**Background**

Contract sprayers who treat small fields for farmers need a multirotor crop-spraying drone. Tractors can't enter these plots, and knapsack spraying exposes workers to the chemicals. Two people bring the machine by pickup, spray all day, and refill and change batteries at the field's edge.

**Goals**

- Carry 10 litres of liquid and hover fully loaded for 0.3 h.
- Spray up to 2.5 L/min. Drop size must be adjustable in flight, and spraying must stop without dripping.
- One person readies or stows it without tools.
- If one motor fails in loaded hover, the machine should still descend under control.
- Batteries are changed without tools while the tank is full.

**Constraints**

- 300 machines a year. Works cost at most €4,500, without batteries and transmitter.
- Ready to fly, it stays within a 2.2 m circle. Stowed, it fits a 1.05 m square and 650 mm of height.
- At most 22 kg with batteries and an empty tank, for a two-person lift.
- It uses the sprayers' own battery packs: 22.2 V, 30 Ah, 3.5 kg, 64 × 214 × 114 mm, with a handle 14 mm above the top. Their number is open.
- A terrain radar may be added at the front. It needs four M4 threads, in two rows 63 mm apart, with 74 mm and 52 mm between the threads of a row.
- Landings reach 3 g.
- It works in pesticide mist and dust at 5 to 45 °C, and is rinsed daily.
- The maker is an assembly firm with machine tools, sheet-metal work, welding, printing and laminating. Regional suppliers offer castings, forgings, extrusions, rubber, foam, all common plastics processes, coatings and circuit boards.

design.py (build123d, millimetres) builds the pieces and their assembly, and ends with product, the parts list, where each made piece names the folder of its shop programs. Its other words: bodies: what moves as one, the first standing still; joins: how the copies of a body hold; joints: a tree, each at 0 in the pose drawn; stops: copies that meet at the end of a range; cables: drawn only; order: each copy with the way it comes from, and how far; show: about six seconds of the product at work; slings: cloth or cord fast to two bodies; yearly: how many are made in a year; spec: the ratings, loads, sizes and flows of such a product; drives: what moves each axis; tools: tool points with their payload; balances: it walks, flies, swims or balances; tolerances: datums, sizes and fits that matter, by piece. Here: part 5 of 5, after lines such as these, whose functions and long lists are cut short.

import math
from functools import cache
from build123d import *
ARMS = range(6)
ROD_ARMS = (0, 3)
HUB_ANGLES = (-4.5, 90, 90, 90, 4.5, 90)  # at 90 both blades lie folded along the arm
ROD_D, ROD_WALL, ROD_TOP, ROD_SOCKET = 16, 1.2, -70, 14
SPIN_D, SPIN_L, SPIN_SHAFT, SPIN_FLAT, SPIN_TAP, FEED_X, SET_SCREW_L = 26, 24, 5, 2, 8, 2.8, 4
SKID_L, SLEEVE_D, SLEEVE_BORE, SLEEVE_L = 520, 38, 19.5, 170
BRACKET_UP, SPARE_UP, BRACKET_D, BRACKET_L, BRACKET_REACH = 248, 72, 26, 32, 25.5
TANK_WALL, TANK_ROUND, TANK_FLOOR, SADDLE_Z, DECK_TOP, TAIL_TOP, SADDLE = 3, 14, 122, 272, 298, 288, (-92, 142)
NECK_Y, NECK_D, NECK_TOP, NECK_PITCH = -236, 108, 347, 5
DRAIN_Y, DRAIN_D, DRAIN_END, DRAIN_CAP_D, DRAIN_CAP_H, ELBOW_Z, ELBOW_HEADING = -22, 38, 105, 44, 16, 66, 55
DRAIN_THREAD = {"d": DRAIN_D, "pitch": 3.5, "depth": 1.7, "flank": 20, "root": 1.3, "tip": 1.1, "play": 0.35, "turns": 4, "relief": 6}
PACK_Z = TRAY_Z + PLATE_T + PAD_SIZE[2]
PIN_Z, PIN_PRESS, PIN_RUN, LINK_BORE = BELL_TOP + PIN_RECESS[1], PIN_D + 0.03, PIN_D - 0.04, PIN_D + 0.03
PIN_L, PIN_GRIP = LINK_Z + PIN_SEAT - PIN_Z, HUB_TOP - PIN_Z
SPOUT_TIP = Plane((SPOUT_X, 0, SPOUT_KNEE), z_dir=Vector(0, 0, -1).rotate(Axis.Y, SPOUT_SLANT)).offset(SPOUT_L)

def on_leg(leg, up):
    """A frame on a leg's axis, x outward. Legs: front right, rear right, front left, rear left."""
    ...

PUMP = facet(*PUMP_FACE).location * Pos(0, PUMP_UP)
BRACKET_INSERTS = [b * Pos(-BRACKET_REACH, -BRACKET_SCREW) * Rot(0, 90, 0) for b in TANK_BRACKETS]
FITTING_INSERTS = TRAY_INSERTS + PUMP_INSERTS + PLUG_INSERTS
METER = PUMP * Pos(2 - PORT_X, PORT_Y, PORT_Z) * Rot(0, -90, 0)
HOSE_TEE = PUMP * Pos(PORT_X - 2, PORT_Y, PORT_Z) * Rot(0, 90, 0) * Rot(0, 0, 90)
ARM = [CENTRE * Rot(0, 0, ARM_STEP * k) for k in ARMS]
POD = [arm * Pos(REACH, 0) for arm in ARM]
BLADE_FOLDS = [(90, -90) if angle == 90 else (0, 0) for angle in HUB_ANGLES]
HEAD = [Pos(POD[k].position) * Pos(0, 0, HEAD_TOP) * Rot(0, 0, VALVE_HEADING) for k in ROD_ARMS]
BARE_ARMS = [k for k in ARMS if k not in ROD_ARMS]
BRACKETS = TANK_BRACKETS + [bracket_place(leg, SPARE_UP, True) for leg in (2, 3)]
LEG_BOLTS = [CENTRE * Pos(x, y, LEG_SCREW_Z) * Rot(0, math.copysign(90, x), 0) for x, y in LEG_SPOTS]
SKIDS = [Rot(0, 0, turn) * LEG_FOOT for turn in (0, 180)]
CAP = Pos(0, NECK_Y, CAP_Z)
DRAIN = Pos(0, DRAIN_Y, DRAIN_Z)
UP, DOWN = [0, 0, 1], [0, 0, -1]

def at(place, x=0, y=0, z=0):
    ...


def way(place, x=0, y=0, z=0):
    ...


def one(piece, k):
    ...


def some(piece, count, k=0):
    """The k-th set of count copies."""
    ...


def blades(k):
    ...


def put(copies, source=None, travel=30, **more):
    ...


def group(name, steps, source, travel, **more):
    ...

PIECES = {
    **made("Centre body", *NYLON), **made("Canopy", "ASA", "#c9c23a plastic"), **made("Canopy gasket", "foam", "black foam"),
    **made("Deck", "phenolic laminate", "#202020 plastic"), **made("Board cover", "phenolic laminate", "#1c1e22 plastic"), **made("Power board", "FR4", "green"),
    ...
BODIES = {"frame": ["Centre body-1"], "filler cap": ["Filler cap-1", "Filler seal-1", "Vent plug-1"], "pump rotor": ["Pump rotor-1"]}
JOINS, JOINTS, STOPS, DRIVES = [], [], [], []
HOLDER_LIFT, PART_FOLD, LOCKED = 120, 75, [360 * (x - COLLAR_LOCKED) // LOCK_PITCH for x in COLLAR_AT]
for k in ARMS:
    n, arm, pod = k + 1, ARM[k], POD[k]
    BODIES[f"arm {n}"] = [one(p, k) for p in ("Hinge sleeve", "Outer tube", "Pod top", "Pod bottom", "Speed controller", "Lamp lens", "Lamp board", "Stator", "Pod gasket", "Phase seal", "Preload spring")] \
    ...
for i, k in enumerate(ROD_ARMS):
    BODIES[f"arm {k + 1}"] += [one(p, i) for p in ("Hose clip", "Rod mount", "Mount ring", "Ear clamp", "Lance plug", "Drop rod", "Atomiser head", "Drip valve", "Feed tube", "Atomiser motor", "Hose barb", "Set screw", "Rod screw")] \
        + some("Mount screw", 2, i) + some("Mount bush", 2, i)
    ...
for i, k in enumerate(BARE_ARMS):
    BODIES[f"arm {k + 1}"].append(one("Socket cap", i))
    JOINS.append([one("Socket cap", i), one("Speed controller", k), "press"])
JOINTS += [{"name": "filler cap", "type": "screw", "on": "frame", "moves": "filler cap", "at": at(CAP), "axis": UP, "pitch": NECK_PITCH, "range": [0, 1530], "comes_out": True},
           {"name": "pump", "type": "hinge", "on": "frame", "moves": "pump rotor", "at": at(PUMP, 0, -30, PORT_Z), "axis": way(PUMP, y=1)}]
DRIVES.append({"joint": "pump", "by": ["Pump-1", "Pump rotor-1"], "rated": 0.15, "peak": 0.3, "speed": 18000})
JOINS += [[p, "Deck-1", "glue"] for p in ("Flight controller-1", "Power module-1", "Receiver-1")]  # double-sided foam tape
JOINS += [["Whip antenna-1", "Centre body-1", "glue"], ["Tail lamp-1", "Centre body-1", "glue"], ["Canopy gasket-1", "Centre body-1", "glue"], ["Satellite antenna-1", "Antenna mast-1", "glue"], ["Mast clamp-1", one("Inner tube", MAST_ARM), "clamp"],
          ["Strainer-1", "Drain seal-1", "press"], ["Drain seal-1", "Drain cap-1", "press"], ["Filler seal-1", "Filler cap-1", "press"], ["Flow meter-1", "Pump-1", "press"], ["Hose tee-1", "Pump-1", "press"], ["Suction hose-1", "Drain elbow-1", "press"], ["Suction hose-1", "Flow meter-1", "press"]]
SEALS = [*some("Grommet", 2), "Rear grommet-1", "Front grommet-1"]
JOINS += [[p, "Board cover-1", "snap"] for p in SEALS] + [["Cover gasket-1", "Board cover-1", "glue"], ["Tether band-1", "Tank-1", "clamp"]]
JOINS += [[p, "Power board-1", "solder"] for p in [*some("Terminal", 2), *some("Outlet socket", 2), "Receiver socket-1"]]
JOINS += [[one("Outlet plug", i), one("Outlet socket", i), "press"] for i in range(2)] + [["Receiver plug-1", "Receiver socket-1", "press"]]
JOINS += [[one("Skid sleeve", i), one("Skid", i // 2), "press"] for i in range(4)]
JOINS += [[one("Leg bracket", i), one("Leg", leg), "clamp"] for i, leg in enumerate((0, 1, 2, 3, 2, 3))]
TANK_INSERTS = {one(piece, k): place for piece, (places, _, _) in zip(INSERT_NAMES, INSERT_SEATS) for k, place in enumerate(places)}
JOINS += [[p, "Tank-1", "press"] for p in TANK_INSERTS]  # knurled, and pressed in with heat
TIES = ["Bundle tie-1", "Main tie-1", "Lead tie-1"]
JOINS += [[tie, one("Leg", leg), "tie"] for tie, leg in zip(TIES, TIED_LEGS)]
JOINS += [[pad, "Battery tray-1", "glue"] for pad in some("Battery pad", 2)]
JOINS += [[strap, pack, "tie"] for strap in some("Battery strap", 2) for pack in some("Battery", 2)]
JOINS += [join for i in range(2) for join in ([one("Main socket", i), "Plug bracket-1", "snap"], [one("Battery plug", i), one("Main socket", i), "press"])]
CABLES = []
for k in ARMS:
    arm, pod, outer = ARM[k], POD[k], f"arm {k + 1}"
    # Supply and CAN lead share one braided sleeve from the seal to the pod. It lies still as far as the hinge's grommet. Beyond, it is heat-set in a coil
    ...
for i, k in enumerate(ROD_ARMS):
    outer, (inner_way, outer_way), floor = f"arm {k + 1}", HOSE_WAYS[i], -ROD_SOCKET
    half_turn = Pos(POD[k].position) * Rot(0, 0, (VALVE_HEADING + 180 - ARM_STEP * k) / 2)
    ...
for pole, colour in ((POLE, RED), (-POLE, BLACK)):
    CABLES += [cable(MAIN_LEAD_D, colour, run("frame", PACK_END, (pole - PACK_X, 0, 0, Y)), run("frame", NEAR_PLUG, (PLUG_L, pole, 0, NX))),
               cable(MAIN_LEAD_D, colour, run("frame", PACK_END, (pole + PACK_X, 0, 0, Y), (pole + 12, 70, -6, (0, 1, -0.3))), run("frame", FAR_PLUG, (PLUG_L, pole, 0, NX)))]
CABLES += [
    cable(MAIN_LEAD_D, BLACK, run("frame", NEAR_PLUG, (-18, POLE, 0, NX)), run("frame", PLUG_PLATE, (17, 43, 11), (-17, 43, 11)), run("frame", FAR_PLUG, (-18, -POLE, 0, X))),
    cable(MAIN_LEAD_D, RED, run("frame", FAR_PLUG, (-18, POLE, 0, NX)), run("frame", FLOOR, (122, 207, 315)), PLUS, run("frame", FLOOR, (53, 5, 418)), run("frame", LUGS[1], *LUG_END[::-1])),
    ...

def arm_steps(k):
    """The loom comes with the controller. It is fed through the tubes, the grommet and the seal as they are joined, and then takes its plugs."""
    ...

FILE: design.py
def gear_steps():
    steps = [put(some("Leg", 4), DOWN, 60)]
    for leg in range(4):
        foot = on_leg(leg, 0)
        steps += [put(one("Leg screw", leg), way(LEG_BOLTS[leg], z=1), 40), put(one("Leg nut", leg), way(LEG_BOLTS[leg], z=-1), 12)]
        for i in [leg] + [leg + 2] * (leg > 1):
            steps += [put(one("Leg bracket", i), way(foot, z=-1), BRACKET_UP + 20), put(some("Bracket screw", 2, i), way(BRACKETS[i], y=1), 20), put(some("Bracket nut", 2, i), way(BRACKETS[i], y=-1), 10)]
    for side in range(2):
        skid = [put(one("Skid", side))]
        for i, y in enumerate((-1, 1)):
            skid += [put(one("Skid tee", 2 * side + i), [0, y, 0], SKID_L / 2), put(one("Tee screw", 4 * side + 2 * i), way(SKIDS[side], 1), 40), put(one("Skid sleeve", 2 * side + (i + side) % 2), [0, y, 0], SLEEVE_L + 10)]
        steps += [*group(f"skid {side + 1}", skid, way(SKIDS[side], z=-1), 50), put(some("Tee screw", 4, side)[1::2], way(SKIDS[side], 1), 40), put(some("Tee nut", 4, side), way(SKIDS[side], -1), 12)]
    return steps


def washered(kind, k, place):
    """A screw goes in with its washer on it."""
    out = way(place, z=1)
    return group(f"{kind.lower()} screw {k + 1}", [put(one(f"{kind} screw", k)), put(one(f"{kind} washer", k), [-v for v in out], 20)], out, 20)


def tank_steps():
    belly, fittings = way(PUMP, z=1), [washered("Fitting", k, place) for k, place in enumerate(FITTING_INSERTS)]
    steps = [put("Tank-1"), *[put(insert, way(place, z=1), 15) for insert, place in TANK_INSERTS.items()]]
    steps += [*group("drain", [put("Drain cap-1"), put("Drain seal-1", UP), put("Strainer-1", UP), put("Drain elbow-1", DOWN)], DOWN, 40, lead=DRAIN_THREAD["pitch"], at=at(DRAIN)),
              *group("pump", [put(["Pump-1", "Pump rotor-1"]), put("Flow meter-1", way(METER, z=1)), put("Hose tee-1", way(HOSE_TEE, z=1))], belly, 30), *sum(fittings[4:8], []),
              put("Suction hose-1", in_place="threaded"), put("Battery tray-1", UP), put(some("Battery pad", 2), UP), *sum(fittings[:4], []), put("Plug bracket-1", UP), *sum(fittings[8:], []),
              put(some("Main socket", 2), [-1, 0, 0], 20), put("Tether band-1", UP, 60), put("Band screw-1", [1, 0, 0], 20), put("Tether nut-2", [-1, 0, 0], 10),
              *group("cap", [put("Filler cap-1"), put("Filler seal-1", DOWN)], UP, 28, lead=NECK_PITCH, at=at(CAP)), put("Tether-1", UP, 70), put("Vent plug-1", UP),
              put("Tether screw-1", [1, 0, 0], 35), put("Tether nut-1", [-1, 0, 0], 10)]
    return [*group("tank", steps, DOWN, 380), *[step for k, place in enumerate(BRACKET_INSERTS) for step in washered("Tank", k, place)]]


def rod_steps(i, k):
    """The motor's lead and the hose are threaded up the lance as it is built. The lead takes its plug last, and is plugged in before the lance is screwed on."""
    disc = [put(one("Atomiser disc", i)), put(one("Feed cup", i), UP, 20)]
    mount = [put(one("Rod mount", i)), put(some("Mount bush", 2, i), UP, 10), put(one("Mount ring", i), DOWN, 110), put(one("Ear clamp", i), DOWN, 15)]
    motor = [put(one("Atomiser head", i)), put([one("Atomiser motor", i), one("Atomiser shaft", i)], DOWN), put(one("Drip valve", i), way(HEAD[i], 1)), put(one("Feed tube", i), DOWN, 15), put(one("Hose barb", i), UP),
             *group(f"disc {i + 1}", disc, DOWN, 30), put(one("Disc screw", i), DOWN), put(one("Drop rod", i), UP), put([one("Set screw", i), one("Rod screw", i)], way(HEAD[i], y=1)),
             *group(f"mount {i + 1}", mount, UP, 60)]
    return [put(one("Lance plug", i), DOWN, 10), *group(f"rod {i + 1}", motor, DOWN, 20), put(some("Mount screw", 2, i), DOWN, 20), put(one("Hose clip", i), DOWN, 35)]


def propeller_steps(k):
    """A propeller is stacked on its hub's two pins, closed with its link, balanced, and screwed on as one. Folded blades take their holder from the tips."""
    washers, holder = some("Blade washer", 4, k), one("Blade holder", k)
    stack = [put(one("Propeller hub", k)), put(some("Blade pin", 2, k), DOWN, 25), put(some("Wave washer", 2, k), UP, 20), put(washers[0::2], UP, 20)]
    for side, blade, bush in list(zip("ab", blades(k), some("Blade bush", 2, k)))[::-1 if k % 2 else 1]:
        stack += group(f"blade {k + 1}{side}", [put(blade), put(bush, UP, 10)], UP, 20)
    stack += [put(washers[1::2], UP, 10), put(one("Propeller link", k), UP, 10), put(some("Blade bolt", 2, k), UP, 15)]
    screws = put(some("Hub screw", 4, k), UP)
    if BLADE_FOLDS[k][0]:
        return [*group(f"propeller {k + 1}", stack, UP, 30), screws, put(holder, path=[[30 * v for v in way(ARM[k], -1)], [0, 0, 50]])]
    return [put(holder, UP, 50), *group(f"propeller {k + 1}", stack, UP, 30, turn={"at": at(POD[k]), "axis": UP, "angle": math.copysign(30, HUB_ANGLES[k])}), screws]


ORDER = [
    put("Centre body-1"), put(some("Canopy insert", 6), UP),
    *group("power board", [put("Power board-1"), put(some("Motor socket", 6), UP), put([*some("Outlet socket", 2), "Receiver socket-1"], UP), put(some("Terminal", 2), DOWN),
                           put(some("Ring lug", 2), DOWN), put(some("Terminal washer", 2), DOWN), put(some("Terminal screw", 2), DOWN)], DOWN, 40), put(some("Board screw", 4), DOWN),
    put("Whip antenna-1", DOWN, 20), put("Tail lamp-1", [0, 1, 0]), *gear_steps(), *[step for k in ARMS for step in arm_steps(k)],
    *group("cover", [put("Board cover-1"), put("Cover gasket-1", UP)], DOWN, 20), put(some("Hose clamp", 2), DOWN, 10), put(some("Cover screw", 4), DOWN), *tank_steps(),
    *[step for i, k in enumerate(ROD_ARMS) for step in rod_steps(i, k)], put(some("Socket cap", len(BARE_ARMS)), DOWN, 10),
    put("Deck-1", UP), put(some("Deck screw", 4), UP), put(["Flight controller-1", "Power module-1", "Receiver-1"], UP),
    *group("cameras", [put("Camera bracket-1"), put(["Nose camera-1", "Lower camera-1"], [0, -1, 0]), put(some("Camera screw", 4), [0, 1, 0], 15)], [0, -1, 0], 60), put(some("Nose screw", 2), DOWN, 15),
    put("Antenna mast-1", UP), put("Satellite antenna-1", UP),
    # The leads are fed up through the cover's holes and plugged in through the deck's windows; then the split grommets close round them
    put([*some("Outlet plug", 2), "Receiver plug-1"], UP), put(SEALS, DOWN, 10), put([*TIES, *some("Hose tie", 2)], in_place="tied"),
    put("Canopy gasket-1", UP), put("Canopy-1", UP, 40), put(some("Canopy screw", 6), UP),
    # The straps are fed through tray and channels while the tray is empty, and closed over the packs
    *[put(pack, path=[[0, 0, TAIL_TOP + 2 - PACK_Z], [0, 390, 0]]) for pack in some("Battery", 2)], put(some("Battery strap", 2), in_place="tied"), put(some("Battery plug", 2), [-1, 0, 0], 12),
    *[step for k in ARMS for step in propeller_steps(k)],
]

SHOW = [
    {"move": {f"fold {k + 1}": PART_FOLD for k in ARMS}, "seconds": 0.9},
    {"move": {f"fold {k + 1}": 0 for k in ARMS}, "seconds": 0.9},
    {"move": {f"blade {k + 1}{side}": -fold for k in ARMS for side, fold in zip("ab", BLADE_FOLDS[k]) if fold} | {f"rotor {k + 1}": math.copysign(90, -HUB_ANGLES[k]) for k in ARMS if not BLADE_FOLDS[k][0]}, "seconds": 0.8},
    {"move": {f"holder {k + 1}": HOLDER_LIFT for k in ARMS}, "seconds": 0.4},
    {"move": {f"lock {k + 1}": LOCKED[k] for k in ARMS}, "seconds": 0.8},
    {"light": True, "seconds": 0.3},
    {"move": {f"rotor {k + 1}": 2160 for k in ARMS} | {"atomiser 1": 4320, "atomiser 2": 4320, "pump": 1800}, "seconds": 3, "steady": True},
]

product = {
    "name": "Crop-spraying hexacopter drone, 10 litres",
    "yearly": 300,
    "pieces": PIECES, "bodies": BODIES, "joins": JOINS, "joints": JOINTS, "stops": STOPS, "drives": DRIVES,
    "slings": [["Tether-1", "frame", "filler cap"]],
    # 44.4 V, 80 A in loaded hover, 150 A in a climb, 330 A for a few seconds: two 6S packs in series, through the main plugs (180 A, 400 A peak; the isolator; the pilot disarms by radio)
    #   and a twisted pair of 6 AWG silicone leads to the terminal bushes of the power board.
    #   The packs' own boards protect this rail; it has no fuse, which would stop all rotors in the air. The board's small outlets have fuses that break 1500 A.
    #   Each rotor motor: its 80 A speed controller in the pod, fed by 2 x 12 AWG from an XT60 socket, with a CAN lead to the flight controller in the same 9 mm sleeve, and three 14 AWG phase leads on bullet plugs.
    #   Each atomiser motor: its own driver, 1.4 A, by a four-core lead (24 AWG) that plugs into the fused socket under its pod's speed controller, which passes the CAN bus on. It stands still until it is commanded.
    #     At 1.5 L/min a disc, the most that is sprayed, it needs 0.034 N m at 12000 rpm; the pump's free flow is only for flushing.
    #   Pump: its own driver, 1.5 A, by a 4 mm lead from a fused outlet of the board. A 2.5 mm lead from the flight controller starts it and sets its speed by the flow meter; with no signal it stands still.
    # 12 V 2 A: the converter on the power board, by a yellow lead with a plug of its own kind, for the receiver and, through their leads to it, both cameras.
    # 12 V in each pod: the speed controller's outlet, for the lamp.
    # 5 V 3 A: the power module, for the flight controller, the tail lamp, the satellite antenna and the flow meter, which the controller reads.
    "cables": CABLES,
    "tools": [{"on": "Tank-1", "at": [0, DRAIN_Y, SADDLE_Z], "payload_kg": 10}],
    "balances": True,
    "order": ORDER, "show": SHOW,
    # The pin's seat is held close, so that it is always tight in the hub's H7 hole
    "tolerances": {"Blade pin": {"features": [{"at": [PIN_PRESS / 2, 0, PIN_GRIP / 2], "size": [-0.01, 0]}]}},
    "spec": {"grams": 17600, "volts": 44.4, "watts": 3600, "run_hours": 0.3,
             "flows": [{"of": "water", "in": [0, DRAIN_Y, TANK_FLOOR + 30], "out": at(HOSE_TEE, 0, 0, 22), "bore": 4},
                       *[{"of": "water", "bar": 3.5, "in": at(head, FEED_X, 0, -ROD_SOCKET - 3), "out": at(head * SPOUT_TIP.location, z=-1), "bore": 1.5} for head in HEAD]]},
}
